A regional electricity network needs a hexacopter camera drone to inspect line fittings and insulators from a safe distance. Two-person crews carry it in a van, set it up on rough verges and fly in light rain. They re-use the network's battery packs: 22.2 V, 22 Ah, 15 C, up to 200 × 91 × 64 mm, 2.5 kg each, with a keyed two-pole socket.

The drone is bought by open tender under a five-year framework, so bids are compared on price and on the figures below. Crews must set it up and change packs without tools. No rotor may end up where it would turn the wrong way. A knock that has weakened the outer structure must show to the eye, because depots have no inspection equipment. The camera must clear the ground at every angle.

| Need | Target or limit |
|---|---|
| Volume | 120 a year |
| Price aim | 15,000 US dollars with camera, without packs |
| Payload, camera mount included | 3 kg, on four M3 screws in an 80 mm square |
| Take-off mass, full payload | 20 kg at most |
| Supply | 44.4 V nominal |
| Hover power with inspection camera | 1,300 W |
| Flight time with that camera, 20% charge left | 25 min |
| Width over turning rotors | 2.6 m at most |
| Body packed for the van | 800 × 800 × 600 mm at most |
| Longest item in the van | 1.0 m |
| Camera view | straight down to 25° above level; 150° to each side |
| Touchdown, full payload | 1 m/s, nothing bent |
| Loss of any one rotor | landing under control |
| Weather | light rain, -10 to 40 °C |

## Design

**What the figures ask for**

I budget 12.7 kg ready to fly, with 0.9 kg of that for camera and gimbal. Three load cases size the structure: 70 N of full thrust on one rotor, 320 N at touchdown (about twice the laden weight), and the 3 kg payload at twice gravity, 59 N.

Two packs in series give 44.4 V and 22 Ah, or 977 Wh. Four packs would fly longer but add 5 kg. That makes 19.8 kg laden on this budget, with almost nothing left under the 20 kg limit.

**Rotor size against the van**

Ideal hover power falls as rotor diameter grows. I use 724 mm propellers with the motors 800 mm from the centre. Neighbouring discs clear each other by 76 mm, and the width is 2,324 mm.

- Rotors of 600 mm would need 21% more power.
- At the width limit, 816 mm rotors on an 892 mm radius would save about 11%. The loose arm, with its free-turning propeller in line, would then be 1,012 mm long, just over the limit. Mine is 874 mm.

At 12.7 kg the ideal power is 565 W, so 1,300 W allows 43% efficiency from battery to air.

**Which way each rotor turns**

With alternating spins, losing one rotor forces the opposite one to zero thrust, and control is lost. I pair the spins differently: anticlockwise at 60°, 180° and 240°, clockwise at 0°, 120° and 300°, with the nose at 270°. Balancing lift, roll, pitch and yaw then gives positive thrust on all five remaining rotors after four of the six possible failures. Fully laden, the hardest-worked rotor needs at least 49 N of its 70 N. If either tail rotor fails, no such balance exists. The flight controller has a yaw mix set for this order. It also holds a mix for each of the four failures that balance, and takes it up when the current reported for a rotor shows that it no longer drives.

**A closed hull**

Flat plates with tube clamps would be simpler, but they would need a separate rain cover. A closed hull does both jobs. It is 360 mm across, with six stubs that taper from 70 to 48 mm.

Hand-laid carbon would be lighter, but its labour recurs in all 600 aircraft and its damage can hide inside the laminate. I press two halves from 1.2 mm 5052 aluminium and weld them in the plane of the arms. The tools are estimated at 190,000 dollars, about 320 per hull over the framework. The price aim and the visible-damage rule decide this choice, and mass pays for it.

Inside, ribs, floor and tray are flat phenolic laminate, routed without moulds. The lid is formed polycarbonate with a sponge gasket, a hinge at the nose and a draw latch at the tail.

**Arms that come off**

Arms folded down would reach 519 mm below their own plane, which stands only 370 mm above the ground. So the arms plug in. A 34 mm pilot, 34.5 mm long, carries the bending: 70 N × 467 mm = 33 N m, or about 1 kN at each end of the pilot. A fluted M45 collar draws the joint tight by hand, and the power and signal contacts mate inside.

A dowel sits on top for anticlockwise rotors and underneath for clockwise ones, so an arm fits only a socket of its own hand. If it is turned upside down to suit the other, its contacts stop it.

The tube is 40 × 1 mm 6061. Where it leaves the spigot it sees 30 N m over 1,165 mm³, or 26 MPa. Stiffness sets the diameter: a 30 mm tube of the same wall would bend 2.4 times as far.

**Motor and pod**

At 70 N a rotor needs 583 W ideally. At an assumed 65% rotor efficiency and 3,600 rpm that is 2.4 N m, against a motor peak of 2.8 N m. A laden hover at 27 N needs 0.9 N m against 1.1 N m rated. No gearing is needed, so the propeller bolts straight to the bell. Two 15 × 24 × 5 bearings carry the shaft.

The thrust path is metal: bell, shaft, bearings, base, 5 mm plate, bracket, tube. The pod is only a blown polycarbonate cover. Motor, plate and speed controller lift out through its mouth as one unit after two screws are undone from below. Slack leads in the tube allow that.

Screws alone would take a propeller or a motor unit of either hand, so both joints are keyed. A dowel stands 6 mm out of the bell, in a different place for each hand, and only a propeller of that hand has a hole for it. The hole is blind, 7 mm deep from the underside of the 12 mm hub: a through hole would also take a propeller of the other hand turned upside down, which would thrust downward. The screws reach 5 mm below the hub, so they can't draw a wrong one flat: it leans on the dowel, plain to see. In the same way a dowel in one prong of the bracket fits a notch in the motor plate. It stands 10 mm out, against 5 mm of screw: at 6 mm a wrong unit could lean until the screw in the other prong caught it. The works sets each unit's direction to match its plate. The cost is a second kind of motor unit among the spares.

**Standing on verges**

Four bent 16 × 2 mm tubes carry skids on a 656 mm track. Each foot takes 80 N at 236 mm from the mouth of its leg block. That gives 69 MPa at the mouth and about 85 MPa at the outer bolt hole. A 5 mm 7075 belly plate carries the bending from leg to leg, so the thin hull only rests on it.

**Aiming the camera**

Three direct-drive motors turn yaw, roll and pitch. Balance keeps their torque small:

- **Pitch:** a 0.34 kg camera left 4 mm out of trim needs 0.013 N m, against 0.1 N m rated.
- **Roll:** about 0.6 kg at the same error needs 0.024 N m, against 0.2 N m.
- **Yaw:** the axis stands 23 mm behind the point where the other two cross, over the centre of mass of what it turns. About 0.9 kg, 5 mm off with the aircraft tilted 30°, needs 0.02 N m against 0.2 N m.

The yaw arm is bent sheet with two welded braces that make it a channel. Leads run through the hollow shafts. Four silicone balls carry the whole unit in compression.

**Power and leads**

Six motors at 30 A and the electronics draw 182 A at full thrust. The main plug is rated 200 A and the packs 330 A. A round distributor feeds each arm through its own 40 A fuse. Flight control and payload have separate fuses, so a payload fault leaves the aircraft flying. The pack plugs are keyed.

**Building and servicing**

The hull is welded, drilled and painted first, with its bond areas left in primer. Floor, ribs and sockets are then bonded in, the ribs through the hatch. Undercarriage, electronics and tray rails follow. Arms and gimbal are built on the bench, then fitted. Tray, packs and lid come next, and the propellers go on last.

**Check against the brief**

The model that follows doesn't yet contain the changes called for below, for the loss of a tail rotor, for the propeller blades and for the belly plate. All three hold up its release, and so do the price until it is added up and hover power until the bench or the buyer has settled it.

- **Price:** not costed. Parts, camera and labour must be added up against the 15,000 dollars before release. Pressed hull, routed flat parts, blown covers and bought frameless motors, propellers and camera serve it.
- **Payload:** 3 kg on the 80 mm square. Six rotors give 420 N against about 164 N laden. Met on paper.
- **Take-off mass:** met by estimate. In the chosen metal and plastics the ready aircraft comes nearer 14.6 kg than the budgeted 12.7, so about 16.7 kg laden. To be weighed.
- **Supply:** 44.4 V, met. Two packs of the full 200 × 91 × 64 mm fit as drawn, but their rounded corners come within 3 mm of the hatch's edge, so the network's own packs must be tried, plugs included.
- **Hover power:** missed at that mass if efficiency is only the 43% allowed above. 1,300 × (14.6/12.7)^1.5 is about 1,600 W. With the blades called for below, propeller, motor and speed controller must together reach 55% on the bench (696 W ideal over 1,270 W, as the electronics take about 30 W), and more if the aircraft weighs over 14.6 kg; failing that, the buyer must be asked whether 1,600 W will do.
- **Flight time:** 0.8 × 977 Wh at 1,600 W is 29 min, met by estimate with warm packs. At -10 °C they give less, so that is to be tested. With the full 3 kg it is about 24 min.
- **Width:** 2,324 mm, met.
- **Packed size:** body 698 × 676 × 531 mm, longest loose part 874 mm, met.
- **Camera view:** straight down to 30° up, 170° to each side, so the aim is met. Legs and skids cross some side views, and the rotors some upward ones. The cradle keeps at least 60 mm off level ground.
- **Touchdown:** to be tested. A 1 m/s landing is estimated at 170 MPa in the legs, below the yield of 6061-T6. That is twice the 80 N case, and would bring the belly plate to about 460 MPa beside its cable hole, close to the yield of 7075-T6. On rough ground fewer feet share the blow, so the plate must become 6 mm thick, which brings it down to about 320 MPa on level ground, and an uneven landing must be worked out for plate, legs and skids. A skid that lands on its tip sees about 410 MPa: 160 N × 227 mm over 88 mm³.
- **Rotor loss:** to be tested for four rotors, missed for the two at the tail. The thrusts balance for those four, but the hardest-worked motor then needs about 1.7 N m against 1.1 rated, and the change of mix in flight is unproved. For the tail pair it must let the heading go and hold lift, roll and pitch, which still balance on five rotors. The aircraft then spins as it lands, so spin rate and control must be worked out and proved on a tether with a swivel.
- **No tools, no wrong arm:** met by hand collars, latch, straps and handed keys, with the propellers left on their arms. When the depot replaces a propeller or a motor unit, the dowels in bell and bracket keep out one of the wrong hand.
- **Visible damage:** missed at the propellers, to be tested for the rest. Hull, tubes and legs dent or bend. The ribs show fully only with the tray out. The bought carbon propellers can hide a crack, so they must be changed after any strike. A strike nobody saw could still end in a thrown blade, so the blades must be of a material that shows cracks, such as clear-varnished beech, with strength and efficiency to be worked out.
- **Weather:** gasket, sealed couplings and drained pods serve it. To be tested. Heat at 40 °C must be worked out too, as packs and electronics share a closed hull.

The weakest point is stiffness. Full thrust on one rotor is estimated to lift it 7 mm, and the arms' natural frequencies are estimated at 15 to 30 Hz. The rotors pass through that band as they run up, and drop back into it in flight below about 17.5 N each (1,800 rpm), so vibration must be measured early, and the hull stiffened round its stubs if it builds up.

design.py (build123d, millimetres) builds the pieces and their assembly, and ends with product, the parts list, where each made piece names the folder of its shop programs. Its other words: bodies: what moves as one, the first standing still; joins: how the copies of a body hold; joints: a tree, each at 0 in the pose drawn; stops: copies that meet at the end of a range; followers: pushed along until they touch; cables: drawn only; order: each copy with the way it comes from, and how far; show: about six seconds of the product at work; bends: pressed aside as the other moves; yearly: how many are made in a year; spec: the ratings, loads, sizes and flows of such a product; drives: what moves each axis; tools: tool points with their payload; balances: it walks, flies, swims or balances. Part 1 of 4:

FILE: design.py
"""Six-rotor camera drone: star-shaped hull with a hinged dome, six plug-in arms, skids and a three-axis gimbal."""

import math
from bisect import bisect
from functools import cache

from build123d import *


# Layout. The nose is -y. Heights count from the plane of the arms unless a name says otherwise.
ARM_Z = 370  # plane of the arms above the floor
MOTOR_R = 800
ARM_ANGLES = (240, 300, 0, 60, 120, 180)  # rotors 1 to 6; the first two arms are red
BLADE_ANGLES = (-24, 23, -75, -31, 31, 90)
SPINS = (1, -1, -1, 1, -1, 1)  # 1: anticlockwise from above; three turn each way, so the torques cancel; the flight controller's mix is set for this order
CLEAR = {2: 2.2, 3: 3.4, 4: 4.5}  # clearance holes by thread
CLOSE_FIT = 3.1  # for an M3 screw that also clocks
CSK_D = {2: 4.5, 3: 6.7, 4: 9}  # ISO 10642 heads
THIN, THICK = 2, 3
CORNER_R = 2  # inside corners of routed plates
GLUE = 0.15  # bond line

# Hull
WALL = 1.2
ROOT_GAP = 0.15  # of the weld between the halves
HULL_R, BELLY_Z, RIM_Z = 180, -46, 50
SHOULDER_R = 62.5  # sweep of the upper flank
RIM_R, RIM_STEP, HATCH_R = 151.5, 1.5, 136
STUB_ROOT_D, STUB_D, STUB_BLEND = 70, 48, 22
STUB_TAPER, STUB_END = (225, 298), 316
FLOOR_Z = BELLY_Z + WALL
BUSH_AT, BUSH_D, BUSH_BORE, BUSH_HEAD_D, BUSH_LENGTH = (-60, 129), 9.5, 4.5, 11, 7
VENT_PLUG = (4.6, 3)  # porous
GROMMET_AT, GROMMET_D, GROMMET_BORE, GROMMET_LIP = (0, -51), 13, 10, (17, 1.5)
DIPOLE_AT, DIPOLE, DIPOLE_STUD, DIPOLE_HOLE = (30, 105), (10, 85), (6, 0.75, 6), 6.4  # aerials of the video link, under the tail

# Frame inside the hull
DECK_Z = FLOOR_Z + THIN  # top of the floor plate
FLOOR_R, FLOOR_WAIST, FLOOR_SPOKE = 128, 40, 12
FLOOR_WINDOW_AT, FLOOR_WINDOW = (55, 27.5), (34, 45)
RAIL_Z, RAIL_R, RAIL_ARC = FLOOR_Z + 40, (96, 112), 126
RIB_R, RIB_POST_R, RIB_WEB = (80, 162), 134, 5
RIB_FOOT_TAB, RIB_TOP_TAB, RIB_RUN_IN = (112, 124), (100, 108), 28  # radii; the foot's tab runs outward in its slot until the rib is under the rim
TAB_SLOT, TAB_RELIEF = THIN + 0.1, 3.2
RIB_TOP, RIB_SHOULDER = RIM_Z - WALL - 0.05, ((RIB_R[1], 42), (156, 47.2), (152.2, 47.2))  # the ribs bear under the rim, the arm ribs also under its step and the shoulder
LADDER_R, LADDER_W, LADDER_TOP_W, LADDER_WINDOW = 138, 35, 48, 24
LADDER_BOTTOM, LADDER_BAYS = FLOOR_Z + 0.6, ((-36, -17), (-10, 9), (18, 42))
TRAY_D, TRAY_Z = 256, RAIL_Z + THIN
TRAY_VENTS, TRAY_VENT = (14.5, 43), (88, 11)
TRAY_SLOT, TRAY_SLOT_MID, TRAY_SLOT_ROWS = (35, 5), 35, (60, 77, 93.5, 106)
TRAY_PORT_AT, TRAY_PORT = (30, 110), (20, 11)
TRAY_TIE_HOLES, TRAY_TIE_D = ((70, 78), (65, 83)), 2.5
POST_AT, POST_FLATS, POST_THREAD, POST_DRILLED = (84, 63), 7, 11, 14
NUT_SLOT = (28, POST_FLATS + 0.2)  # in the floor plate; it keeps a leg's nut and post from turning
BELLY_T, BELLY_CORNER = 5, 4
BELLY_HALF, BELLY_BARS, BELLY_SIDES, BELLY_FRONT = 97, (46, 76), (34, 46), -35  # two cross bars, the sides, and the edge of the front bar's wider middle
PLATE_Z = BELLY_Z - BELLY_T  # underside of the belly plate

# Lid, hinge and latch
LID_R, LID_WALL = 155, 1.4
SKIRT_H, SKIRT_DRAFT, KNEE_R, CROWN_R = 23, 3, 32, 232
BEDDING = 0.16  # sealant under the fittings on the lid
BUFFER_Z, BUFFER, BUFFER_STUD = 12, (10, 2.5), (4, 10)
BACKING, CLIP = (50, 3, 22), (9, 1, 3)  # inside the skirt, by width, thickness and height or bore
HINGE_W, HINGE_LEAF, HINGE_T, KNUCKLE_D, HINGE_PIN_D = 25, 15, 1.3, 3.6, 1.6
HINGE_Y, HINGE_Z, HINGE_SCREWS = -157.5, RIM_Z + HINGE_T, ((-8, -146), (8, -146))
LID_Z, LID_OPEN = RIM_Z + 2 * HINGE_T, 148
GASKET_R, GASKET_T = (137, 141.5), 4  # extra-soft closed-cell EPDM sponge, self-adhesive, ASTM D1056 2A0: 0.015 MPa when the shut lid squeezes it by a third
LATCH_ANGLE, KEEPER_Z = 44, 11  # where they sit on the flank and on the skirt
LATCH_SCREW_X, LATCH_T, LATCH_W, LATCH_WIRE, LOOP_W = 2.6, 1, 12, 1.6, 17
LEVER_PIVOT, LOOP_PIVOT, LOOP_SEAT = (6, 6.5), (-5, 2.6), (-5.5, 1.9)  # up the face, and off it
LEVER_END, LEVER_OPEN, LOOP_OPEN = -14, 90, 90

# Antenna
MAST_Y, MAST_D, MAST_WALL, MAST_Z = 112, 6, 1, (124, 147)
FOOT_D, FOOT_H, FOOT_SCREW_X, FOOT_HOLE_D, FOOT_TOP_D, FOOT_TOP_Z = 30, 6, 10, 2.4, 16, 136
PUCK_D, PUCK_H, PUCK_Z = 58, 14, 147
LEAD_HOLE_AT, LEAD_HOLE_D, LEAD_GROMMET_LIP = (20, 104), 6, (9, 1)
LID_LOOP = ((-70, -106, 72), (-66, -104, 32), (-TRAY_PORT_AT[0], -TRAY_PORT_AT[1], 22))  # corners of the slack in the antenna's lead, which the open lid takes up

# Arm coupling
PILOT_D, PILOT_PLAY, PILOT_L = 34, 0.04, 34.5
COLLAR_THREAD, COLLAR_PITCH = 45, 1.5
SOCKET_FLANGE, SOCKET_NOSE, SOCKET_SLEEVE, SOCKET_TAIL, SOCKET_SCREW = 3, 17, 22, (37, 32), -14
SOCKET_LIP, LOCK_ROOT, LOCK_GROOVE = (30, 1.5), 42.5, (4, 6)  # the thread's relief holds a ring that brakes the collar
SPIGOT_BORE, SPIGOT_FLANGE, SPIGOT_NECK, SPIGOT_L, SPIGOT_SCREW = 29, (43, 4.5), 8.5, 36, 21
SPIGOT_MOUTH = (35, 10)
SEAL_CORD, SEAL_ROOT, SEAL_GROOVE = 1.5, 31.5, (-17, -15)
KEY_D, KEY_L, KEY_Z, KEY_SEAT_D, KEY_SLOT = 3, 10, -7.5, 2.98, (3.1, 9.5)  # the key enters before the contacts do
KEY_RIB_BORE, KEY_RIB_W = 21, 7  # a rib inside the spigot gives the key a deep seat
SLOT_RELIEF_D, SLOT_RELIEF_LAND, SLOT_RELIEF_RAMP = 35, 1, 1.5  # in the socket's bore, so that the seal passes the slot's end without touching it
COLLAR_D, COLLAR_L, COLLAR_LIP, COLLAR_RELIEF, COLLAR_MOUTH = 52, 21.5, 3.5, (45.6, 3.5), (45.1, 3)
FLUTES, FLUTE_D, FLUTE_DEPTH, FLUTE_L = 20, 4, 1, 17
CONTACTS = ((7, 0, 4), (-7, 0, 4), (0, 0, 1.5), (0, 4, 1.5))  # x, y, diameter: two for power, two for the signal; they mate one way only
CONTACT_BODY, CONTACT_FLANGE = 11, 1.5
JOINT_R = STUB_END + SOCKET_NOSE  # where spigot meets socket

# Arm and pod
TUBE_D, TUBE_WALL = 40, 1
POD_R, POD_TOP, POD_BOTTOM, POD_WALL = 52, 33, -30, 1.2
POD_MOUTH_R, POD_FLAT_R = 46, (40, 43.5)  # of the floor, of the top
POD_FLANK = ((46.5, -28), (49.5, -21), (51.3, -10), (POD_R, 2), (51.2, 14), (49.5, 25), (47.6, 31))  # radius, height
POD_SLEEVE_D, POD_SLEEVE_X, POD_SEAT_X, POD_BLEND = TUBE_D + 2 * (GLUE + POD_WALL), -84, -52, 7
TUBE_L = MOTOR_R + POD_SEAT_X - JOINT_R - SPIGOT_NECK
BRACKET_SLEEVE, BRACKET_FLANGE, BRACKET_BORES = 22, 3, (35.5, 30, 16)
POD_SCREW_X, POD_SCREW_ANGLES = -61, (-25, 25)  # under the sleeve, through pod and tube into the bracket
FORK_END, FORK_T, FORK_SCREW_AT, KEY_HOLE_D = -32.5, 7, (-38, 13), 9  # the bracket's two prongs, and the holes in the pod's floor that let a key reach their screws
UNIT_KEY_AT, UNIT_KEY_Z, UNIT_KEY_L = (-43, 11), -5, 16  # foot and length of a dowel in one prong, the left one seen from the hull for an anticlockwise rotor; only a motor plate of that hand has its notch there, and one of the other hand is held above the screws' reach even if it leans
POD_VENTS, POD_VENT_PCD, POD_VENT_D = 6, 26, 8  # air inlets and drains in the floor
MOUNT_Z, MOUNT_T, MOUNT_SIZE, MOUNT_AIRWAY = 1, 5, (64, 40), (21, 14)  # motor plate; width and inner radius of the notches under the motor's vents
MOUNT_DRAIN = 5  # slit from the room under the lower bearing to the outer notch
UNIT_R = POD_MOUTH_R - 1  # motor, plate and speed controller go in through the pod's mouth as one unit
ESC_SIZE, ESC_SCREW_AT, BOARD_T, PAD_T = (64, 38), (27.5, 15), 1.6, 0.5  # the part of the board that lies on the plate
ESC_WINGS = ((-12, -38, 36, 19), (-32, 0, -17.5, 34), (17.5, 0, 36, 34))  # from corner to corner: for the plug and the capacitors
ESC_SUPPLY_PADS, ESC_SIGNAL_PADS, ESC_HOLES = ((11, -23.5), (11, -29.5)), ((11, -33.7), (11, -36)), (2.6, 1)  # plus, minus; signal, return
POD_PLUG_AT, POD_PLUG = (-12, -29), (20, 17, 7)  # mouth and size of the mated pair
ESC_PHASE_X, ESC_PHASE_Y = (-14, 0, 14), 16

# Motor 8108
BASE_Z = MOUNT_Z + MOUNT_T
BASE_FOOT, BASE_COLLAR_D, BASE_HUB_D, BASE_WEB_Z, BASE_RIM_BORE = (50, 12), 59, 29, 14, 52
BASE_PCD, BASE_VENT_PCD, BASE_VENT_D, BASE_VENT_STEP = 40, 37, 6, 22
AIRWAY_ANGLES = (-90, 0, 90)  # three vents at each; toward the hull the plate stays whole
BEARING, BEARING_LIP = (15, 24, 5), (21.5, 1)  # 6802
BEARING_PRESS, BEARING_PRELOAD = 0.01, 0.03  # the seat is this much under the ring (M7); the outer spacer is this much longer than the inner
BEARING_Z = (BASE_Z, 23)
BEARING_TOP = BEARING_Z[1] + BEARING[2]
INNER_RING_D = 17.6  # shoulders bear on the inner ring only
STATOR_BORE, STATOR_D, STATOR_Z, SLOTS = 56, 81, (17, 25), 36
COIL_R, COIL_W, COIL_RISE, TOOTH_W = (31.5, 39), 5, 3.5, 2.4
BELL_D, RING_BORE, RING_Z, MAGNETS, MAGNET = 88, 85.6, (15, 33), 42, (1.8, 5, 10)
BELL_Z, BELL_HUB_D, PROP_Z = (31, 34), 32, 42
WINDOWS, WINDOW_R, SPOKE_W, WINDOW_CORNER = 5, (19, 40), 9, 3.5
SHAFT_HEAD, SHAFT_PILOT, SHAFT_THREAD = (17, 39), (14, 47), (12, 1, 16)
PLUG_HEAD, PLUG_L, PLUG_KEY = 2.5, 14.5, 5

# Propeller 724 x 240, bought from a maker of carbon propellers
HUB_D, HUB_H, PROP_PCD, CLAMP_D, CLAMP_T, CLAMP_BORE = 35, 12, 23, 32, 3, 4
PROP_KEY_ANGLE, PROP_KEY_L, PROP_KEY_HOLE = 75, 12, 7  # a dowel, half of it in the bell; it stands higher than the screws reach, so no propeller of the other hand can be screwed down flat; its hole is blind, so that one turned upside down doesn't fit either
BLADE_LAND = 0.4  # thickness of the trimmed edges
BLADE = (  # radius; leading and trailing edge across, then in height; thickness
    (10, 13, -13, 0, 0, 10),
    (24, 14, -14, 1, -1, 8.5),
    (41, 17, -16, 4.5, -4, 6.8),
    (64, 24, -22, 8.5, -8, 5.4),
    (91, 28, -27, 9.5, -10.5, 4.6),
    (122, 29, -28, 8.5, -10.5, 4.3),
    (170, 28, -26, 6.5, -8, 3.9),
    (225, 25, -21, 4, -4.5, 3.3),
    (286, 20, -17, 2, -2.5, 2.6),
    (337, 13, -15, 0.5, -2, 2),
    (362, 6, -14, 0, -2, 1.6),
)
BLADE_CAMBER = 0.045

LEG_D, LEG_WALL, LEG_SPLAY = 16, 2, 7.5
LEG_BOLTS = (10, 34)  # from the leg's inner end; the outer bolt screws into a tray post
LEG_STRAIGHTS, LEG_BENDS = (48, 45), ((100, 39), (270, 30))  # radius, angle
LEG_SLOPE = sum(angle for _, angle in LEG_BENDS)
LEG_BLOCK = (44, 20, 20)
LEG_Z = PLATE_Z - LEG_BLOCK[2] / 2
SKID_D, SKID_WALL, SKID_L = 12, 1, 690
SLEEVE_D, SLEEVE_L = 20, 220
TEE_D, TEE_L, TEE_BLOCK, TEE_SEAT, TEE_STUD, TEE_LEAD_IN = 16, 46, 18, 10, 20, 0.6
RUBBER_GRIP = 0.3  # oversize of pushed-in rubber plugs, bushes and grommets

# Electrics on the floor
PDB_AT, PDB_D, PDB_PAD = (0, -97), 56, 4
XT60, XT60_PITCH, XT60_R, XT60_ANGLES = (22, 8, 16), 7.2, 27.5, (-132, -48, -12, 48, 132, 192)  # each has 10 of room to be pulled
PDB_MAIN_PADS, PDB_AUX_PADS = ((1, -11), (-4.6, -18)), (((2.2, 24), (6.2, 23)), ((-2.2, 24), (-6.2, 23)))  # plus, minus
PDB_PLUG_R, PDB_HOLES = 23, (5.1, 2.6, 1.4)  # for the battery, the plugs and the avionics
TAPE = (24, 32, 1)
CONTROLLER_AT, CONTROLLER = (2, 15), (39, 58, 17)
LINK_AT, LINK = (-47, 6), (48, 68, 21)
LINK_JACKS, LINK_JACK = ((11, 12), (18, 12)), (4, 5)  # across and up its tail; diameter and length
MODULE, REGULATOR = (28, 40, 10), (26, 38, 12)
RECEIVER_AT, RECEIVER = (0, 100), (26, 40, 12)
PACK_PAD, PACK_DIVIDER, TRAY_TOP = (20, 166, 2), (180, 50, 2), TRAY_Z + THICK
PACK, PACK_R, PACK_Z = (200, 91, 64), 6, TRAY_TOP + PACK_PAD[2]  # the dome has room for two packs
PACK_Y = (PACK[1] + PACK_DIVIDER[2]) / 2
PACK_PLUG, PLUG_NOSE, PLUG_POLE_Y = (22, 32, 16), (13, 28, 14), 8  # two poles in a shroud that fits one way only
TIE_Z, TIE, TIED_X = -13.5, (3.6, 1), 4.6  # round the front rib and the main leads
STRAP_X, STRAP_W, STRAP_T = 31, 20, 1.5
MAIN_PLUG_AT, MAIN_SOCKET, MAIN_SCREW_Y = (115, 0), (17, 32, 44), 10
MAIN_GRIP, MAIN_EYE = 20, (30, 20, 6)  # the eye, by outside, bore and thickness, stands clear above packs and rim

# Leads, by outside diameter
MAIN_LEAD, ARM_LEAD, PHASE_LEAD, THIN_LEAD, BUS_LEAD, AERIAL, COAX = 6, 3.5, 2.5, 2, 3, 1.4, 1.8
SLACK_BENDS, SLACK_PITCH, SLACK_SWING = 8, 33, 14  # the arm's leads snake in the tube, so that the motor lifts out of its pod
BEND = 3.3  # radius, in diameters

# Gimbal
GIMBAL_Y, GIMBAL_Z, GIMBAL_PITCH = -40, -224, 45  # roll and pitch axes cross here; the camera looks down by this angle
YAW_OFFSET = 23  # the yaw axis lies this far behind, over the centre of mass of all that it turns
HANGER_Y = GIMBAL_Y + YAW_OFFSET
HANGER_SQUARE, HANGER_L, HANGER_PLATE, HANGER_BORE = 80, 35, 90, 52
DAMPER_R, DAMPER_D, DAMPER_H, DAMPER_NECK, DAMPER_LIP = 36, 13, 14, 7, (9.5, 1.5)
HANGER_Z = PLATE_Z - HANGER_L
FLOAT_Z = HANGER_Z + DAMPER_H
BIG_MOTOR, SMALL_MOTOR = (46, 18, 25), (40, 11, 18)  # diameter, length of the case, length in all
MOTOR_PCD, MOTOR_BORE, MOTOR_TAPPED = 25, 9, 5
ARM_T, ARM_BEND_R, YAW_ARM_W, YAW_ARM_BACK = 2.5, 4, 80, 83
YAW_ARM_Z = FLOAT_Z - BIG_MOTOR[2]
YAW_ARM_WINDOWS = ((0, 85, 26, 54), (0, 44, 26, 16), (28, 72, 10, 80), (-28, 72, 10, 80))  # across, above the roll axis, width, height
BRACE_X, BRACE_T, BRACE_DEPTH, BRACE_FOOT, BRACE_KNEE = 33, 2, (9, 20), 16, 36  # between the braces the arm's top is narrow, so that a driver reaches the hanger's screws
BRACE_SHOULDER, BRACE_TAB_Z, BRACE_TAB = 70, 70, 12  # where the top widens, behind the pitch axis; the tab in the back, above the roll axis
YAW_LEAD_HOLE = (17, 4)  # across, diameter
STOP_AT, STOP_L = (13, 30), 30
YAW_STOP_R, YAW_STOP_ANGLE, YAW_STOP_L = 28, 135, 24  # a screw opposite this post meets it at 171 degrees each way
PITCH_STOP_R, PITCH_STOP_ANGLE, PITCH_STOP_SWING, PITCH_PIN_L = 12, 30, 63, 12  # a pin in an arc of the yoke, which ends 3 degrees past the range
YOKE_BACK, YOKE_HALF, YOKE_H = YAW_ARM_BACK - BIG_MOTOR[2], 53, 20
CAMERA, CAMERA_TOP, CAMERA_X = (70, 62, 56), 32, -7
CAMERA_Y, CAMERA_Z, CAMERA_HEEL, CAMERA_TRIM = 7, -5, 16, 4  # its middle, where it balances on the pitch axis; the slots trim that by so much each way
CAMERA_CHANNEL, CAMERA_PLUG_X, CAMERA_PLUG = (9, 14), 10, (12, 10, 9)
LENSES, LENS_TIP = ((14, 40), (-23, 22)), 54  # x, diameter
CHEEK_T, CHEEK_X, CHEEK_R, CHEEK_TOP, CHEEK_SCREW_Y = 6, 39, 17, 54, 22
CHEEK_TAPPED, CHEEK_DRILLED = 7, 9
CAMERA_PLATE_Y, CAMERA_PLATE_HALF, CAMERA_SCREW_AT = (-45, 30), (51, 58), (20, 13)
PIVOT_BEARING, PIVOT_SEAT_D, PIVOT_GAP, PIVOT_LEAD_IN = (5, 11, 5), 10.99, 4, 0.3  # 685
LINER_BORE, LINER_FLANGE, LINER_L = 7, (12, 1), 6
GIMBAL_BOARD, GIMBAL_BOARD_Y = (50, 36, 9), 55
GIMBAL_PLUG_AT, GIMBAL_SOCKET, GIMBAL_PLUG = (-20, -12, -56), (12, 16, 15), (12, 14, 10)  # where the two meet, under the belly
SMALL_NOSE = (9, 6, 6)


def polar(r, degrees):
    return r * math.cos(math.radians(degrees)), r * math.sin(math.radians(degrees))


def quartered(x, y):
    """A point and its three mirror images."""
    return [(x, y), (-x, y), (-x, -y), (x, -y)]


def bolt_circle(d, start=45, count=4):
    return [polar(d / 2, start + 360 * k / count) for k in range(count)]


def half_section(*points):
    """The section of a turned piece, from (diameter, z) corners."""
    return Plane.XZ * Face(Wire.make_polygon([(d / 2, z) for d, z in points]))


def cross_planes(z, d):
    """Four faces round a cylinder of diameter d along Z, each looking outward."""
    return [Plane(origin=(*polar(d / 2, a), z), x_dir=(0, 0, 1), z_dir=(*polar(1, a), 0)) for a in (0, 90, 180, 270)]


UP = (Align.CENTER, Align.CENTER, Align.MIN)
DOWN = (Align.CENTER, Align.CENTER, Align.MAX)
FLIP = Rot(180, 0, 0)
OUTWARD = Rot(0, 90, 0)  # lays a turned piece's Z along its arm

# ---------------------------------------------------------------- hull

FLANK_CENTRE = HULL_R - SHOULDER_R
LATCH_PLANE = Plane(origin=(0, FLANK_CENTRE + polar(SHOULDER_R, LATCH_ANGLE)[0], polar(SHOULDER_R, LATCH_ANGLE)[1]), x_dir=(-1, 0, 0), z_dir=(0, *polar(1, LATCH_ANGLE)))
LATCH_SCREWS = [(-LATCH_SCREW_X, 0), (LATCH_SCREW_X, 0)]
INNER_BOLT_AT = tuple(Vector(POST_AT) - Vector(polar(LEG_BOLTS[1] - LEG_BOLTS[0], LEG_SPLAY)))[:2]
LEG_BOLT_PLACES = quartered(*INNER_BOLT_AT) + quartered(*POST_AT)
LEG_ANGLES = (LEG_SPLAY, 180 - LEG_SPLAY, 180 + LEG_SPLAY, -LEG_SPLAY)
DIPOLE_PLACES = [(-DIPOLE_AT[0], DIPOLE_AT[1]), DIPOLE_AT]
STUB_SCREW_PLANES = [Plane(Rot(0, 0, a) * Pos(STUB_END, 0, 0) * OUTWARD * p.location) for a in ARM_ANGLES for p in cross_planes(SOCKET_SCREW, STUB_D)]


@cache
def hull_form(inset, end):
    """The skin of body and stubs, or the room inside a wall of that thickness."""
    flank, step_z = SHOULDER_R - inset, RIM_Z - RIM_STEP - inset
    rim_r, bilge = RIM_R - 0.4 * inset, HULL_R + BELLY_Z
    root, tip = STUB_ROOT_D / 2, STUB_D / 2
    run, drop = (STUB_TAPER[1] - STUB_TAPER[0]) / 2, (root - tip) / 2
    sweep_r = (run**2 + drop**2) / (2 * drop)
    turn = math.degrees(math.asin(run / sweep_r))
    with BuildPart() as stub:
        with BuildSketch(Plane.XZ):
            with BuildLine():
                bulge = CenterArc((STUB_TAPER[0], sweep_r - root), sweep_r - inset, -90, turn)
                waist = CenterArc((STUB_TAPER[1], -sweep_r - tip), sweep_r + inset, 90, turn)
                Polyline(waist @ 0, (end, inset - tip), (end, 0), (bilge, 0), (bilge, inset - root), bulge @ 0)
            make_face()
        revolve(axis=Axis.X)
    with BuildPart() as form:
        with BuildSketch(Plane(origin=(0, 0, 0), x_dir=(*polar(1, 30), 0), z_dir=(*polar(1, -60), 0))):
            with BuildLine():
                lower = CenterArc((bilge, 0), -BELLY_Z - inset, -90, 90)
                upper = CenterArc((FLANK_CENTRE, 0), flank, 0, math.degrees(math.asin(step_z / flank)))
                Polyline(upper @ 1, (rim_r + RIM_STEP, step_z), (rim_r, RIM_Z - inset), (0, RIM_Z - inset), (0, BELLY_Z + inset), lower @ 0)
            make_face()
        revolve(axis=Axis.Z)
        with PolarLocations(0, len(ARM_ANGLES)):
            add(stub.part)
        fillet([e for e in form.edges() if e.geom_type == GeomType.BSPLINE], STUB_BLEND + inset)
    return form.part


@cache
def hull_skin():
    """Both halves, welded along the plane of the arms and dressed flush, with the holes for the sockets' screws."""
    with BuildPart() as skin:
        add(hull_form(0, STUB_END - GLUE))
        add(hull_form(WALL, STUB_END + 1), mode=Mode.SUBTRACT)
        with Locations(*STUB_SCREW_PLANES):
            Cylinder(CLEAR[3] / 2, 3 * WALL, mode=Mode.SUBTRACT)
    return skin.part


@cache
def make_hull():
    """The upper half."""
    with BuildPart() as hull:
        add(hull_skin())
        split(bisect_by=Plane.XY.offset(ROOT_GAP / 2), keep=Keep.TOP)
        with Locations((0, 0, RIM_Z)):
            Cylinder(HATCH_R, 3 * WALL, mode=Mode.SUBTRACT)
            with Locations(*HINGE_SCREWS):
                Cylinder(CLEAR[2] / 2, 3 * WALL, mode=Mode.SUBTRACT)
            with Locations(BUSH_AT):
                CounterSinkHole(BUSH_D / 2, BUSH_HEAD_D / 2, depth=2 * WALL, counter_sink_angle=90)
        with Locations(LATCH_PLANE), Locations(*LATCH_SCREWS):
            Cylinder(CLEAR[2] / 2, 3 * WALL, mode=Mode.SUBTRACT)
    return hull.part


BELLY_HOLES = [(GROMMET_AT, GROMMET_D), *[(at, DIPOLE_HOLE) for at in DIPOLE_PLACES], *[(at, CLEAR[4]) for at in LEG_BOLT_PLACES]]


@cache
def make_belly_shell():
    """The lower half."""
    with BuildPart() as shell:
        add(hull_skin())
        split(bisect_by=Plane.XY.offset(-ROOT_GAP / 2), keep=Keep.BOTTOM)
        for at, d in BELLY_HOLES:
            with Locations((*at, BELLY_Z)):
                Cylinder(d / 2, 3 * WALL, mode=Mode.SUBTRACT)
    return shell.part


BUSH_SHANK, BUSH_END, BUSH_RIM = BUSH_D - 0.1, -BUSH_LENGTH, BUSH_HEAD_D - 0.4
BUSH_OUTSIDE = [(BUSH_SHANK - 0.8, BUSH_END), (BUSH_SHANK, BUSH_END + 0.4), (BUSH_SHANK, (BUSH_SHANK - BUSH_HEAD_D) / 2), (BUSH_RIM, -0.2), (BUSH_RIM, 0)]


def make_rim_bush():
    """Vent through which the barometer breathes; it lies flush in the rim, so that the gasket seals across it."""
    with BuildPart() as bush:
        revolve(half_section(*BUSH_OUTSIDE, (BUSH_BORE, 0), (BUSH_BORE, BUSH_END)), Axis.Z)
    return bush.part


def make_vent_plug():
    """Lets air through the rim bush, and keeps water out."""
    with BuildPart() as plug:
        Cylinder(VENT_PLUG[0] / 2, VENT_PLUG[1], align=UP)
    return plug.part


def make_dipole():
    """Hangs under the belly on its threaded stud."""
    with BuildPart() as aerial:
        Cone(DIPOLE[0] / 2 - 1.5, DIPOLE[0] / 2, DIPOLE[1], align=DOWN)
        fillet(aerial.edges().sort_by(Axis.Z)[0], 2.5)
        Cylinder(DIPOLE_STUD[0] / 2, DIPOLE_STUD[2], align=UP)
    return aerial.part


def make_floor_plate():
    """Stiffens the belly, and locates the six arm ribs and the nuts of the leg bolts."""
    notch_x = (FLOOR_WAIST * math.cos(math.radians(60)) - FLOOR_SPOKE / 2) / math.sin(math.radians(60))
    far = Vector(notch_x, FLOOR_WAIST) + Vector(polar(FLOOR_R, 60))
    with BuildPart() as plate:
        with BuildSketch() as outline:
            Circle(FLOOR_R)
            with PolarLocations(0, 2):
                Polygon((-notch_x, FLOOR_WAIST), (notch_x, FLOOR_WAIST), (far.X, far.Y), (-far.X, far.Y), align=None, mode=Mode.SUBTRACT)
            with Locations(*quartered(*polar(FLOOR_R + 35, 30))):
                Circle(48, mode=Mode.SUBTRACT)
            fillet(outline.vertices(), CORNER_R)
            with Locations(*quartered(*FLOOR_WINDOW_AT)):
                RectangleRounded(*FLOOR_WINDOW, CORNER_R, mode=Mode.SUBTRACT)
            with Locations(*[Pos(*at) * Rot(0, 0, a) * Pos((LEG_BOLTS[0] - LEG_BOLTS[1]) / 2, 0) for at, a in zip(quartered(*POST_AT), LEG_ANGLES)]):
                SlotCenterToCenter(*NUT_SLOT, mode=Mode.SUBTRACT)
            start, end = RIB_FOOT_TAB[0] - RIB_RUN_IN, RIB_FOOT_TAB[1]
            with PolarLocations((start + end) / 2, len(ARM_ANGLES)):
                SlotCenterToCenter(end - start, TAB_SLOT, mode=Mode.SUBTRACT)
        extrude(amount=THIN)
    return plate.part


def make_arm_rib():
    """Stands under the tray rail and the hatch rim, in line with a stub; X is the hull's radius, Y its height."""
    (inner, outer), top, w = RIB_R, RIB_TOP, RIB_WEB
    low, high, mid = DECK_Z + w, RAIL_Z - w, (inner + RIB_POST_R) / 2
    bays = [
        [(inner + w, low + w), (inner + w, high), (mid - w, high)],
        [(inner + 2 * w, low), (mid, low), (mid, high - w)],
        [(mid + w, low), (RIB_POST_R + w, low), (RIB_POST_R + w, high), (mid + w, high)],
        [(RIB_POST_R + 2 * w, low + w), (outer - w, low + 2 * w), (outer - w, high), (RIB_POST_R + 2 * w, high)],
        [(RIB_POST_R + w, RAIL_Z + w), (outer - w, RAIL_Z), (RIB_POST_R + w + 1, top - 4 * w)],
        [(outer - w, RAIL_Z + 2 * w), (outer - w, top - 4 * w), (RIB_POST_R + w + 2, top - w)],
    ]
    with BuildPart() as rib:
        with BuildSketch() as outline:
            Polygon((inner, DECK_Z), (outer - 18, DECK_Z), (outer, DECK_Z + 13), *RIB_SHOULDER, (RIM_R - 0.6, top), (HATCH_R, top), (RIB_POST_R, RAIL_Z), (inner, RAIL_Z), align=None)
            for bay in bays:
                add(Face(Wire.make_polygon(bay)), mode=Mode.SUBTRACT)
            fillet(outline.vertices(), CORNER_R)
            for (start, end), z in ((RIB_FOOT_TAB, DECK_Z), (RIB_TOP_TAB, RAIL_Z)):
                with Locations(((start + end) / 2, z)):
                    Rectangle(end - start, 2 * (THIN - GLUE))
                with Locations((start - TAB_RELIEF / 2, z), (end + TAB_RELIEF / 2, z)):
                    Circle(TAB_RELIEF / 2, mode=Mode.SUBTRACT)
        extrude(amount=THIN)
    return rib.part


def make_ladder_rib():
    """Props the hatch rim off the floor, between two stubs; a jig in the hatch holds the six while they are bonded."""
    top, half, wide = RIB_TOP, LADDER_W / 2, LADDER_TOP_W / 2
    with BuildPart() as rib:
        with BuildSketch() as outline:
            Polygon((-half, LADDER_BOTTOM), (0, LADDER_BOTTOM - GLUE), (half, LADDER_BOTTOM), (half, top - 13), (wide, top - 6), (wide, top), (-wide, top), (-wide, top - 6), (-half, top - 13), align=None)
            fillet(outline.vertices().group_by(Axis.Y)[2], 8)
            for low, high in LADDER_BAYS:
                with Locations((0, (low + high) / 2)):
                    RectangleRounded(LADDER_WINDOW, high - low, CORNER_R, mode=Mode.SUBTRACT)
        extrude(amount=THIN)
    return rib.part


def make_tray_rail():
    with BuildPart() as rail:
        with BuildSketch():
            Circle(RAIL_R[1])
            Circle(RAIL_R[0], mode=Mode.SUBTRACT)
            Polygon((0, 0), polar(HULL_R, -RAIL_ARC / 2), (HULL_R, 0), polar(HULL_R, RAIL_ARC / 2), align=None, mode=Mode.INTERSECT)
            with Locations(POST_AT, (POST_AT[0], -POST_AT[1])):
                Circle(CLEAR[3] / 2, mode=Mode.SUBTRACT)
            with PolarLocations(sum(RIB_TOP_TAB) / 2, 3, start_angle=-60, angular_range=180):
                SlotCenterToCenter(RIB_TOP_TAB[1] - RIB_TOP_TAB[0], TAB_SLOT, mode=Mode.SUBTRACT)
        extrude(amount=THIN)
    return rail.part


POST_L = RAIL_Z - FLOOR_Z


def make_tray_post():
    """The nut of a leg bolt below (M4), and the seat of a tray screw above (M3)."""
    with BuildPart() as post:
        with BuildSketch():
            RegularPolygon(POST_FLATS / 2, 6, major_radius=False)
        extrude(amount=POST_L)
        for place, d, core in ((FLIP, 4, 3.3), (Pos(0, 0, POST_L), 3, 2.5)):
            with Locations(place):
                Cylinder(d / 2, POST_THREAD, align=DOWN, mode=Mode.SUBTRACT)
                Cylinder(core / 2, POST_DRILLED, align=DOWN, mode=Mode.SUBTRACT)
    return post.part


MAIN_SCREWS = [(MAIN_PLUG_AT[0], side * MAIN_SCREW_Y) for side in (1, -1)]


def make_tray():
    with BuildPart() as tray:
        with BuildSketch():
            Circle(TRAY_D / 2)
            with Locations(*[(side * x, 0) for x in TRAY_VENTS for side in (1, -1)]):
                SlotOverall(*TRAY_VENT, rotation=90, mode=Mode.SUBTRACT)
            with Locations(*[p for x in TRAY_SLOT_ROWS for p in quartered(x, TRAY_SLOT_MID)]):
                SlotOverall(*TRAY_SLOT, rotation=90, mode=Mode.SUBTRACT)
            with Locations(*[p for y in TRAY_SLOT_ROWS[:3] for p in quartered(TRAY_SLOT_MID, y)]):
                SlotOverall(*TRAY_SLOT, mode=Mode.SUBTRACT)
            with Locations(*quartered(*TRAY_PORT_AT)):
                RectangleRounded(*TRAY_PORT, CORNER_R, mode=Mode.SUBTRACT)
            with Locations(*[p for at in TRAY_TIE_HOLES for p in quartered(*at)]):
                Circle(TRAY_TIE_D / 2, mode=Mode.SUBTRACT)
            with Locations(*MAIN_SCREWS):
                Circle(CLEAR[3] / 2, mode=Mode.SUBTRACT)
        extrude(amount=THICK)
        with Locations(Pos(0, 0, THICK)), Locations(*quartered(*POST_AT)):
            CounterSinkHole(CLEAR[3] / 2, CSK_D[3] / 2, counter_sink_angle=90)
    return tray.part


HANGER_PLACES = [(x, HANGER_Y + y) for x, y in quartered(HANGER_SQUARE / 2, HANGER_SQUARE / 2)]


def make_belly_plate():
    """Its cross bars carry the bending from leg to leg, so that the hull only rests on it."""
    (near, far), (inner, outer) = BELLY_BARS, BELLY_SIDES
    right = [(BELLY_HALF, -far), (BELLY_HALF, -near), (outer, -near), (outer, near), (BELLY_HALF, near), (BELLY_HALF, far)]
    with BuildPart() as plate:
        with BuildSketch() as outline:
            Polygon(*right, *[(-x, y) for x, y in right[::-1]], align=None)
            Polygon((-inner, BELLY_FRONT), (inner, BELLY_FRONT), (inner, near), (-inner, near), align=None, mode=Mode.SUBTRACT)
            fillet(outline.vertices(), BELLY_CORNER)
            with Locations(*LEG_BOLT_PLACES):
                Circle(CLEAR[4] / 2, mode=Mode.SUBTRACT)
            with Locations(GROMMET_AT):
                Circle(GROMMET_LIP[0] / 2 + 1, mode=Mode.SUBTRACT)
        extrude(amount=BELLY_T)
        with Locations(Pos(0, 0, BELLY_T)), Locations(*HANGER_PLACES):
            CounterSinkHole(CLEAR[3] / 2, CSK_D[3] / 2, counter_sink_angle=90)
    return plate.part


# ---------------------------------------------------------------- lid

SKIRT_SLOPE = math.tan(math.radians(SKIRT_DRAFT))
KNEE = Vector(LID_R - SKIRT_H * SKIRT_SLOPE, LID_Z + SKIRT_H) - Vector(polar(KNEE_R, SKIRT_DRAFT))  # centre of the bend from skirt to crown
CROWN_Z = KNEE.Y - math.sqrt((CROWN_R - KNEE_R) ** 2 - KNEE.X**2)
LID_RING_R = LID_R - LID_WALL - THIN * SKIRT_SLOPE - 0.05


def dome_plane(x, y, inset=0.0):
    """The face of the crown above (x, y), looking outward."""
    normal = Vector(x, y, math.sqrt(CROWN_R**2 - x * x - y * y)) / CROWN_R
    return Plane(origin=Vector(0, 0, CROWN_Z) + normal * (CROWN_R - inset), x_dir=Vector(0, -normal.Z, normal.Y).cross(normal), z_dir=normal)


def skirt_plane(side, height):
    """The face of the skirt at the tail (1) or the nose (-1); its Y runs up."""
    out, up = polar(1, SKIRT_DRAFT)
    return Plane(origin=(0, side * (LID_R - height * SKIRT_SLOPE), LID_Z + height), x_dir=(-side, 0, 0), z_dir=(0, side * out, up))


KEEPER_PLANE, CLIP_PLANE = skirt_plane(1, KEEPER_Z), skirt_plane(-1, BUFFER_Z)
FOOT_PLANES = [dome_plane(x, MAST_Y) for x in (-FOOT_SCREW_X, FOOT_SCREW_X)]


@cache
def dome(inset=0.0, base=LID_Z):
    join = math.degrees(math.atan2(KNEE.Y - CROWN_Z, KNEE.X))
    with BuildPart() as solid:
        with BuildSketch(Plane.XZ):
            with BuildLine():
                knee = CenterArc(KNEE, KNEE_R - inset, SKIRT_DRAFT, join - SKIRT_DRAFT)
                crown = CenterArc((0, CROWN_Z), CROWN_R - inset, join, 90 - join)
                Polyline(crown @ 1, (0, base), ((knee @ 0).X + ((knee @ 0).Y - base) * SKIRT_SLOPE, base), knee @ 0)
            make_face()
        revolve(axis=Axis.Z)
    return solid.part


def make_lid():
    with BuildPart() as lid:
        add(dome(0, LID_Z + GLUE))
        add(dome(LID_WALL, LID_Z - 1), mode=Mode.SUBTRACT)
        with Locations(KEEPER_PLANE), Locations(*LATCH_SCREWS):
            Cylinder(CLEAR[2] / 2, 4 * LID_WALL, mode=Mode.SUBTRACT)
        for planes, d in ((FOOT_PLANES, FOOT_HOLE_D), ([dome_plane(*LEAD_HOLE_AT)], LEAD_HOLE_D), ([CLIP_PLANE], CLEAR[4])):
            with Locations(*planes):
                Cylinder(d / 2, 4 * LID_WALL, mode=Mode.SUBTRACT)
    return lid.part


def make_skirt_backing():
    """Bonded behind the buffer; it spreads the open lid's weight, and a push on it, over the skirt and into the ring."""
    width, thick, height = BACKING
    with BuildPart() as backing:
        add(dome(LID_WALL + GLUE))
        add(dome(LID_WALL + GLUE + thick, LID_Z - 1), mode=Mode.SUBTRACT)
        with Locations((0, -LID_R, LID_Z + THIN + GLUE)):
            Box(width, width, height - THIN - GLUE, align=UP, mode=Mode.INTERSECT)
        with Locations(CLIP_PLANE):
            Cylinder(CLEAR[4] / 2, 4 * thick, mode=Mode.SUBTRACT)
    return backing.part


def make_lid_buffer():
    """The open lid lies on the hull with it."""
    with BuildPart() as buffer:
        Cylinder(BUFFER[0] / 2, BUFFER[1], align=UP)
        fillet(buffer.edges().sort_by(Axis.Z)[-1], 2)
        Cylinder(BUFFER_STUD[0] / 2, BUFFER_STUD[1], align=DOWN)
    return buffer.part


def make_lead_clip():
    """Holds the antenna's lead above the hinge; Z looks into the lid."""
    width, thick, bore = CLIP
    with BuildPart() as clip:
        Box(2 * width, width, thick, align=UP)
        with Locations((width, 0, bore / 2 + thick)):
            Cylinder(bore / 2 + thick, width, rotation=(90, 0, 0))
            Cylinder(bore / 2, width, rotation=(90, 0, 0), mode=Mode.SUBTRACT)
        Hole(CLEAR[4] / 2)
    return clip.part


def make_lid_ring():
    with BuildPart() as ring:
        with BuildSketch():
            Circle(LID_RING_R)
            Circle(GASKET_R[0], mode=Mode.SUBTRACT)
            with Locations(*HINGE_SCREWS):
                Circle(CLEAR[2] / 2, mode=Mode.SUBTRACT)
        extrude(amount=THIN)
    return ring.part


def make_gasket():
    with BuildPart() as gasket:
        with BuildSketch():
            Circle(GASKET_R[1])
            Circle(GASKET_R[0], mode=Mode.SUBTRACT)
        extrude(amount=GASKET_T)
    return gasket.part


def make_hinge_leaf(side):
    """About the pin, which lies along X. side -1: the leaf on the rim, which grips the pin; 1: the leaf on the lid."""
    middle = HINGE_W / 3
    with BuildPart() as leaf:
        Box(HINGE_W, HINGE_LEAF, HINGE_T, align=(Align.CENTER, Align.MIN, Align.MIN if side > 0 else Align.MAX))
        Cylinder(KNUCKLE_D / 2, HINGE_W, rotation=(0, 90, 0))
        with Locations(*([(-middle, 0), (middle, 0)] if side > 0 else [(0, 0)])):
            Cylinder(KNUCKLE_D / 2 + 0.2, middle + 0.1, rotation=(0, 90, 0), mode=Mode.SUBTRACT)
        Cylinder(HINGE_PIN_D / 2 + 0.03 * (side > 0), HINGE_W, rotation=(0, 90, 0), mode=Mode.SUBTRACT)
        with Locations(*[Pos(x, y - HINGE_Y) * (FLIP if side > 0 else Pos()) for x, y in HINGE_SCREWS]):
            CounterSinkHole(CLEAR[2] / 2, CSK_D[2] / 2, depth=HINGE_T, counter_sink_angle=90)
    return leaf.part


def make_hinge_pin():
    with BuildPart() as pin:
        Cylinder(HINGE_PIN_D / 2, HINGE_W, rotation=(0, 90, 0))
    return pin.part


def make_latch_base():
    """On the latch's face: Y runs up the flank, Z off it."""
    width = LATCH_W - 2 * LATCH_T - 0.2
    with BuildPart() as base:
        with BuildSketch(Plane.YZ):
            Polygon((-3, 0), (LEVER_PIVOT[0] + 2, 0), (LEVER_PIVOT[0] + 2, LEVER_PIVOT[1]), (LEVER_PIVOT[0] - 2, LEVER_PIVOT[1]), (LEVER_PIVOT[0] - 3, LATCH_T), (-3, LATCH_T), align=None)
            with Locations(LEVER_PIVOT):
                Circle(2)
        extrude(amount=width / 2, both=True)
        with Locations((0, *LEVER_PIVOT)):
            Cylinder(1, LATCH_W + 1, rotation=(0, 90, 0))
        with Locations(*LATCH_SCREWS):
            Hole(CLEAR[2] / 2)
    return base.part


def make_latch_lever():
    (u, n), back = LEVER_PIVOT, LEVER_PIVOT[1] + 2.3
    with BuildPart() as lever:
        with BuildSketch(Plane.YZ):
            Polygon((u, back), (LEVER_END + 7, back - 1), (LEVER_END, back - 4), (LEVER_END, back - 5), (LOOP_PIVOT[0] - 3, 1.05), (LOOP_PIVOT[0] + 3, 1.05), (u, 2 * n - back), align=None)
            with Locations(LEVER_PIVOT):
                Circle(back - n)
                Circle(1.03, mode=Mode.SUBTRACT)
            with Locations(LOOP_PIVOT):
                Circle(LATCH_WIRE / 2 + 0.03, mode=Mode.SUBTRACT)
        extrude(amount=LATCH_W / 2, both=True)
        with BuildSketch(Plane.YZ):
            Polygon((u + 4, back + 1), (u - 3, back + 1), (u - 3, back - 1.2), (LEVER_END + 7, back - 2), (LEVER_END, back - 5), (LEVER_END, 0), (u + 4, 0), align=None)
        extrude(amount=LATCH_W / 2 - LATCH_T, both=True, mode=Mode.SUBTRACT)
    return lever.part


LOOP_FROM = LATCH_PLANE.from_local_coords((0, *LOOP_PIVOT))
LOOP_TO = KEEPER_PLANE.offset(BEDDING).from_local_coords((0, *LOOP_SEAT))
LOOP_PLANE = Plane(origin=LOOP_FROM, x_dir=(-1, 0, 0), z_dir=Vector(-1, 0, 0).cross(LOOP_TO - LOOP_FROM))


def make_latch_loop():
    half, reach, tip = (LOOP_W - LATCH_WIRE) / 2, (LOOP_TO - LOOP_FROM).length, LATCH_W / 2 - 2 * LATCH_T
    with BuildPart() as loop:
        with BuildLine() as path:
            FilletPolyline((tip, 0), (half, 0), (half, reach), (-half, reach), (-half, 0), (-tip, 0), radius=1.5)
        with BuildSketch(Plane.YZ.offset(tip)):
            Circle(LATCH_WIRE / 2)
        sweep(path=path.line)
    return loop.part


def make_latch_keeper():
    u, n = LOOP_SEAT
    with BuildPart() as keeper:
        with BuildSketch(Plane.YZ):
            with Locations(LOOP_SEAT):
                Circle(n)
                Circle(LATCH_WIRE / 2 + 0.02, mode=Mode.SUBTRACT)
            Polygon((u, n), (u - 0.6, 3 * n), (u + 3, 3 * n), (u + 3, LATCH_T), (u, LATCH_T + 0.08), align=None, mode=Mode.SUBTRACT)
            Polygon((u, 0), (3, 0), (3, LATCH_T), (u, LATCH_T), align=None)
        extrude(amount=LATCH_W / 2 - LATCH_T, both=True)
        with Locations(*LATCH_SCREWS):
            Hole(CLEAR[2] / 2)
    return keeper.part


def make_mast_foot():
    """Its sole follows the dome, and its socket stands upright."""
    with BuildPart() as foot:
        with Locations(dome_plane(0, MAST_Y, 2)):
            Cone(FOOT_D / 2, FOOT_D / 2 - 1, FOOT_H + 2, align=UP)
        with Locations((0, MAST_Y, FOOT_TOP_Z)):
            Cone(FOOT_TOP_D / 2 + 1, FOOT_TOP_D / 2, FOOT_TOP_Z - MAST_Z[0] + 12, align=DOWN)
            Cylinder(MAST_D / 2 + GLUE, FOOT_TOP_Z - MAST_Z[0], align=DOWN, mode=Mode.SUBTRACT)
        add(dome(-BEDDING / 2), mode=Mode.SUBTRACT)
        with Locations(*FOOT_PLANES):
            Cylinder(1.7 / 2, 2 * FOOT_H + 2, mode=Mode.SUBTRACT)
    return foot.part


def make_tube(d, wall, length):
    with BuildPart() as tube:
        with BuildSketch():
            Circle(d / 2)
            Circle(d / 2 - wall, mode=Mode.SUBTRACT)
        extrude(amount=length)
    return tube.part


def make_mast():
    return make_tube(MAST_D, MAST_WALL, MAST_Z[1] - MAST_Z[0])


def make_antenna():
    """Satellite receiver and compass, on a boss that takes the mast."""
    with BuildPart() as puck:
        Cylinder(PUCK_D / 2, PUCK_H, align=UP)
        fillet(puck.edges().filter_by(GeomType.CIRCLE), 2.5)
        Cone(6, 9, 9, align=DOWN)
        Cylinder(MAST_D / 2 + 0.05, 9, align=DOWN, mode=Mode.SUBTRACT)
        with Locations((0, -PUCK_D / 2, PUCK_H / 2)):
            Cylinder(4, 10, rotation=(90, 0, 0))
    return puck.part


# ---------------------------------------------------------------- arm coupling; Z runs outward along the arm, -X is up

SOCKET_D = STUB_D - 2 * WALL - 2 * GLUE
SOCKET_OUTSIDE = [
    (COLLAR_THREAD - 2.4, SOCKET_NOSE), (COLLAR_THREAD, SOCKET_NOSE - 1.2), (COLLAR_THREAD, LOCK_GROOVE[1]), (LOCK_ROOT, LOCK_GROOVE[1]),
    (LOCK_ROOT, LOCK_GROOVE[0]), (COLLAR_THREAD, LOCK_GROOVE[0]), (COLLAR_THREAD, SOCKET_FLANGE), (STUB_D, SOCKET_FLANGE), (STUB_D, 0),
    (SOCKET_D, 0), (SOCKET_D, -SOCKET_SLEEVE), (SOCKET_TAIL[0], -SOCKET_SLEEVE - 1), (SOCKET_TAIL[0], -SOCKET_TAIL[1]),
]
SOCKET_SEAT = SOCKET_LIP[1] - SOCKET_TAIL[1]
SOCKET_INSIDE = [(PILOT_D + 1.2, SOCKET_NOSE), (PILOT_D, SOCKET_NOSE - 1), (PILOT_D, SOCKET_SEAT), (SOCKET_LIP[0], SOCKET_SEAT), (SOCKET_LIP[0], -SOCKET_TAIL[1])]
RELIEF_Z = [SOCKET_NOSE - KEY_SLOT[1] + side * SLOT_RELIEF_LAND / 2 for side in (1, -1)]
SOCKET_RELIEF = [(PILOT_D, RELIEF_Z[0] + SLOT_RELIEF_RAMP), (SLOT_RELIEF_D, RELIEF_Z[0]), (SLOT_RELIEF_D, RELIEF_Z[1]), (PILOT_D, RELIEF_Z[1] - SLOT_RELIEF_RAMP)]


def make_socket():
    with BuildPart() as socket:
        revolve(half_section(*SOCKET_OUTSIDE, *SOCKET_INSIDE[::-1]), Axis.Z)
        revolve(half_section(*SOCKET_RELIEF), Axis.Z, mode=Mode.SUBTRACT)
        with Locations((-STUB_D / 2, 0, SOCKET_NOSE)):
            Box(STUB_D / 2, *KEY_SLOT, align=DOWN, mode=Mode.SUBTRACT)
        with Locations(*cross_planes(SOCKET_SCREW, SOCKET_D)):
            Cylinder(3 / 2, 12, mode=Mode.SUBTRACT)
    return socket.part


SPIGOT_D, SPIGOT_PILOT = TUBE_D - 2 * TUBE_WALL - 2 * GLUE, PILOT_D - PILOT_PLAY
SPIGOT_OUTSIDE = [
    (SPIGOT_PILOT - 1.6, -PILOT_L), (SPIGOT_PILOT, 0.8 - PILOT_L), (SPIGOT_PILOT, SEAL_GROOVE[0]), (SEAL_ROOT, SEAL_GROOVE[0]), (SEAL_ROOT, SEAL_GROOVE[1]),
    (SPIGOT_PILOT, SEAL_GROOVE[1]), (SPIGOT_PILOT, 0), (SPIGOT_FLANGE[0], 0), SPIGOT_FLANGE, (TUBE_D, SPIGOT_FLANGE[1]), (TUBE_D, SPIGOT_NECK),
    (SPIGOT_D, SPIGOT_NECK), (SPIGOT_D, SPIGOT_L - 0.5), (SPIGOT_D - 1, SPIGOT_L),
]
KEY_RIB_Z = (KEY_Z + KEY_RIB_W / 2, KEY_Z - KEY_RIB_W / 2)
SPIGOT_INSIDE = [
    (SPIGOT_MOUTH[0], SPIGOT_L), (SPIGOT_MOUTH[0], SPIGOT_L - SPIGOT_MOUTH[1] + 2), (SPIGOT_BORE, SPIGOT_L - SPIGOT_MOUTH[1] - 1),
    (SPIGOT_BORE, KEY_RIB_Z[0]), (KEY_RIB_BORE, KEY_RIB_Z[0]), (KEY_RIB_BORE, KEY_RIB_Z[1]), (SPIGOT_BORE, KEY_RIB_Z[1]), (SPIGOT_BORE, -PILOT_L),
]

def make_spigot():
    with BuildPart() as spigot:
        revolve(half_section(*SPIGOT_OUTSIDE, *SPIGOT_INSIDE), Axis.Z)
        with Locations(*cross_planes(SPIGOT_SCREW, SPIGOT_D)):
            Cylinder(3 / 2, 12, mode=Mode.SUBTRACT)
        with Locations(cross_planes(KEY_Z, PILOT_D)[2]):
            Cylinder(KEY_SEAT_D / 2, 2 * KEY_L, mode=Mode.SUBTRACT)
    return spigot.part


COLLAR_SEAT = COLLAR_L - COLLAR_LIP
COLLAR_OUTSIDE = [(COLLAR_D - 1, 0), (COLLAR_D, 0.5), (COLLAR_D, COLLAR_L - 3), (COLLAR_D - 4, COLLAR_L)]
COLLAR_INSIDE = [
    (COLLAR_MOUTH[0] + 1, 0), (COLLAR_MOUTH[0], 0.5), COLLAR_MOUTH, (COLLAR_THREAD, COLLAR_MOUTH[1]),
    (COLLAR_THREAD, COLLAR_SEAT - COLLAR_RELIEF[1]), (COLLAR_RELIEF[0], COLLAR_SEAT - COLLAR_RELIEF[1]),
    (COLLAR_RELIEF[0], COLLAR_SEAT), (TUBE_D + 0.4, COLLAR_SEAT), (TUBE_D + 0.4, COLLAR_L),
]
FLUTE_PCD = COLLAR_D - 2 * FLUTE_DEPTH + FLUTE_D


def make_collar():
    with BuildPart() as collar:
        revolve(half_section(*COLLAR_OUTSIDE, *COLLAR_INSIDE[::-1]), Axis.Z)
        with Locations((0, 0, COLLAR_L)), PolarLocations(FLUTE_PCD / 2, FLUTES):
            Cylinder(FLUTE_D / 2, FLUTE_L, align=DOWN, mode=Mode.SUBTRACT)
    return collar.part


def make_receptacle():
    with BuildPart() as body:
        Cylinder(PILOT_D / 2 - 0.05, CONTACT_BODY, align=UP)
        for x, y, d in CONTACTS:
            with Locations((x, y, CONTACT_BODY)):
                Cylinder(d / 2, CONTACT_BODY - 2, align=DOWN, mode=Mode.SUBTRACT)
    return body.part


def make_arm_plug():
    with BuildPart() as body:
        Cylinder(SPIGOT_BORE / 2 - 0.05, CONTACT_BODY, align=UP)
        Cylinder(SPIGOT_BORE / 2 + 1.5, CONTACT_FLANGE, align=DOWN)
        for x, y, d in CONTACTS:
            with Locations((x, y)):
                Cylinder(d / 2, CONTACT_BODY - 1, align=DOWN)
    return body.part


def make_o_ring(root):
    with BuildPart() as ring:
        Torus((root + SEAL_CORD) / 2, SEAL_CORD / 2)
    return ring.part


def pod_screw_planes(d):
    """On the underside of a cylinder of diameter d along Z, whose origin is the outer end of the tube."""
    return [Plane(origin=(*polar(d / 2, a), POD_SCREW_X - POD_SEAT_X), x_dir=(0, 0, 1), z_dir=(*polar(1, a), 0)) for a in POD_SCREW_ANGLES]


TUBE_HOLES = cross_planes(SPIGOT_SCREW - SPIGOT_NECK, TUBE_D) + [Plane(Pos(0, 0, TUBE_L) * p.location) for p in pod_screw_planes(TUBE_D)]


def make_arm_tube():
    """The holes at both ends are drilled in one jig: they set the motor's axis parallel to the spigot's key."""
    with BuildPart() as tube:
        add(make_tube(TUBE_D, TUBE_WALL, TUBE_L))
        with Locations(*TUBE_HOLES):
            Cylinder(CLOSE_FIT / 2, 4 * TUBE_WALL, mode=Mode.SUBTRACT)
    return tube.part


FORK_L, BRACKET_STEP = FORK_END - POD_SEAT_X, POD_SCREW_X - POD_SEAT_X - 3.5
BRACKET_OUTSIDE = [(SPIGOT_D - 1, -BRACKET_SLEEVE), (SPIGOT_D, 0.5 - BRACKET_SLEEVE), (SPIGOT_D, 0), (TUBE_D, 0), (TUBE_D, FORK_L)]
BRACKET_INSIDE = [
    (BRACKET_BORES[0], -BRACKET_SLEEVE), (BRACKET_BORES[0], BRACKET_STEP - 1), (BRACKET_BORES[1], BRACKET_STEP), (BRACKET_BORES[1], 0),
    (BRACKET_BORES[2] + 1, 0), (BRACKET_BORES[2], 0.5), (BRACKET_BORES[2], FORK_L),
]
FORK_HOLES, FORK_KEY_HOLES = [[Plane(origin=(-MOUNT_Z, side * y, x - POD_SEAT_X), z_dir=(-1, 0, 0)) for side in (1, -1)] for x, y in (FORK_SCREW_AT, UNIT_KEY_AT)]


def make_motor_bracket():
    """Plugs the tube's end up to a shoulder; the motor plate lies on its two prongs, and the leads pass between them."""
    with BuildPart() as bracket:
        revolve(half_section(*BRACKET_OUTSIDE, *BRACKET_INSIDE[::-1]), Axis.Z)
        with Locations((-MOUNT_Z - TUBE_D / 2, 0, BRACKET_FLANGE), (FORK_T - MOUNT_Z + TUBE_D / 2, 0, BRACKET_FLANGE)):
            Box(TUBE_D, 2 * TUBE_D, FORK_L, align=UP, mode=Mode.SUBTRACT)
        for planes, d in ((FORK_HOLES, CLEAR[4]), (FORK_KEY_HOLES, KEY_SEAT_D)):
            with Locations(*planes):
                Cylinder(d / 2, 3 * FORK_T, mode=Mode.SUBTRACT)
        with Locations(*pod_screw_planes(SPIGOT_D)):
            Cylinder(3 / 2, 12, mode=Mode.SUBTRACT)
    return bracket.part


# ---------------------------------------------------------------- pod and motor; Z is the rotor's axis, the hull lies toward -X


@cache
def pod_form(inset=0.0, sleeve_x=POD_SLEEVE_X):
    """The closed barrel of a pod with its sleeve, or the room inside a wall of that thickness."""
    points = [Vector(p) for p in ((POD_FLAT_R[0], POD_BOTTOM), *POD_FLANK, (POD_FLAT_R[1], POD_TOP))]
    ways = [Vector(1, 0), *[(b - a).normalized() for a, b in zip(points, points[2:])], Vector(-1, 0)]
    with BuildPart() as form:
        with BuildSketch(Plane.XZ):
            with BuildLine():
                flank = Spline(*[p + Vector(-way.Y, way.X) * inset for p, way in zip(points, ways)], tangents=(ways[0], ways[-1]), tangent_scalars=(1, 1))
                Polyline(flank @ 1, (0, POD_TOP - inset), (0, POD_BOTTOM + inset), flank @ 0)
            make_face()
        revolve(axis=Axis.Z)
        with BuildSketch(Plane.YZ.offset(sleeve_x)):
            Circle(POD_SLEEVE_D / 2 - inset)
        extrude(amount=-sleeve_x - POD_R / 2)
        fillet([e for e in form.edges(Select.LAST) if e.geom_type == GeomType.BSPLINE], POD_BLEND + inset)
    return form.part


TUBE_END = Pos(POD_SEAT_X, 0, 0) * OUTWARD
POD_SCREW_PLANES = [Plane(TUBE_END * p.location) for p in pod_screw_planes(POD_SLEEVE_D)]
FORK_SCREWS = [(FORK_SCREW_AT[0], side * FORK_SCREW_AT[1]) for side in (1, -1)]


@cache
def make_pod():
    with BuildPart() as pod:
        add(pod_form())
        add(pod_form(POD_WALL, POD_SLEEVE_X - 1), mode=Mode.SUBTRACT)
        with Locations((0, 0, POD_TOP)):
            Cylinder(POD_MOUTH_R, 6 * POD_WALL, mode=Mode.SUBTRACT)
        with Locations((0, 0, POD_BOTTOM)):
            with PolarLocations(POD_VENT_PCD / 2, POD_VENTS):
                Cylinder(POD_VENT_D / 2, 3 * POD_WALL, mode=Mode.SUBTRACT)
            with Locations(*FORK_SCREWS):
                Cylinder(KEY_HOLE_D / 2, 12, mode=Mode.SUBTRACT)
        with Locations(*POD_SCREW_PLANES):
            Cylinder(CLEAR[3] / 2, 3 * POD_WALL, mode=Mode.SUBTRACT)
    return pod.part
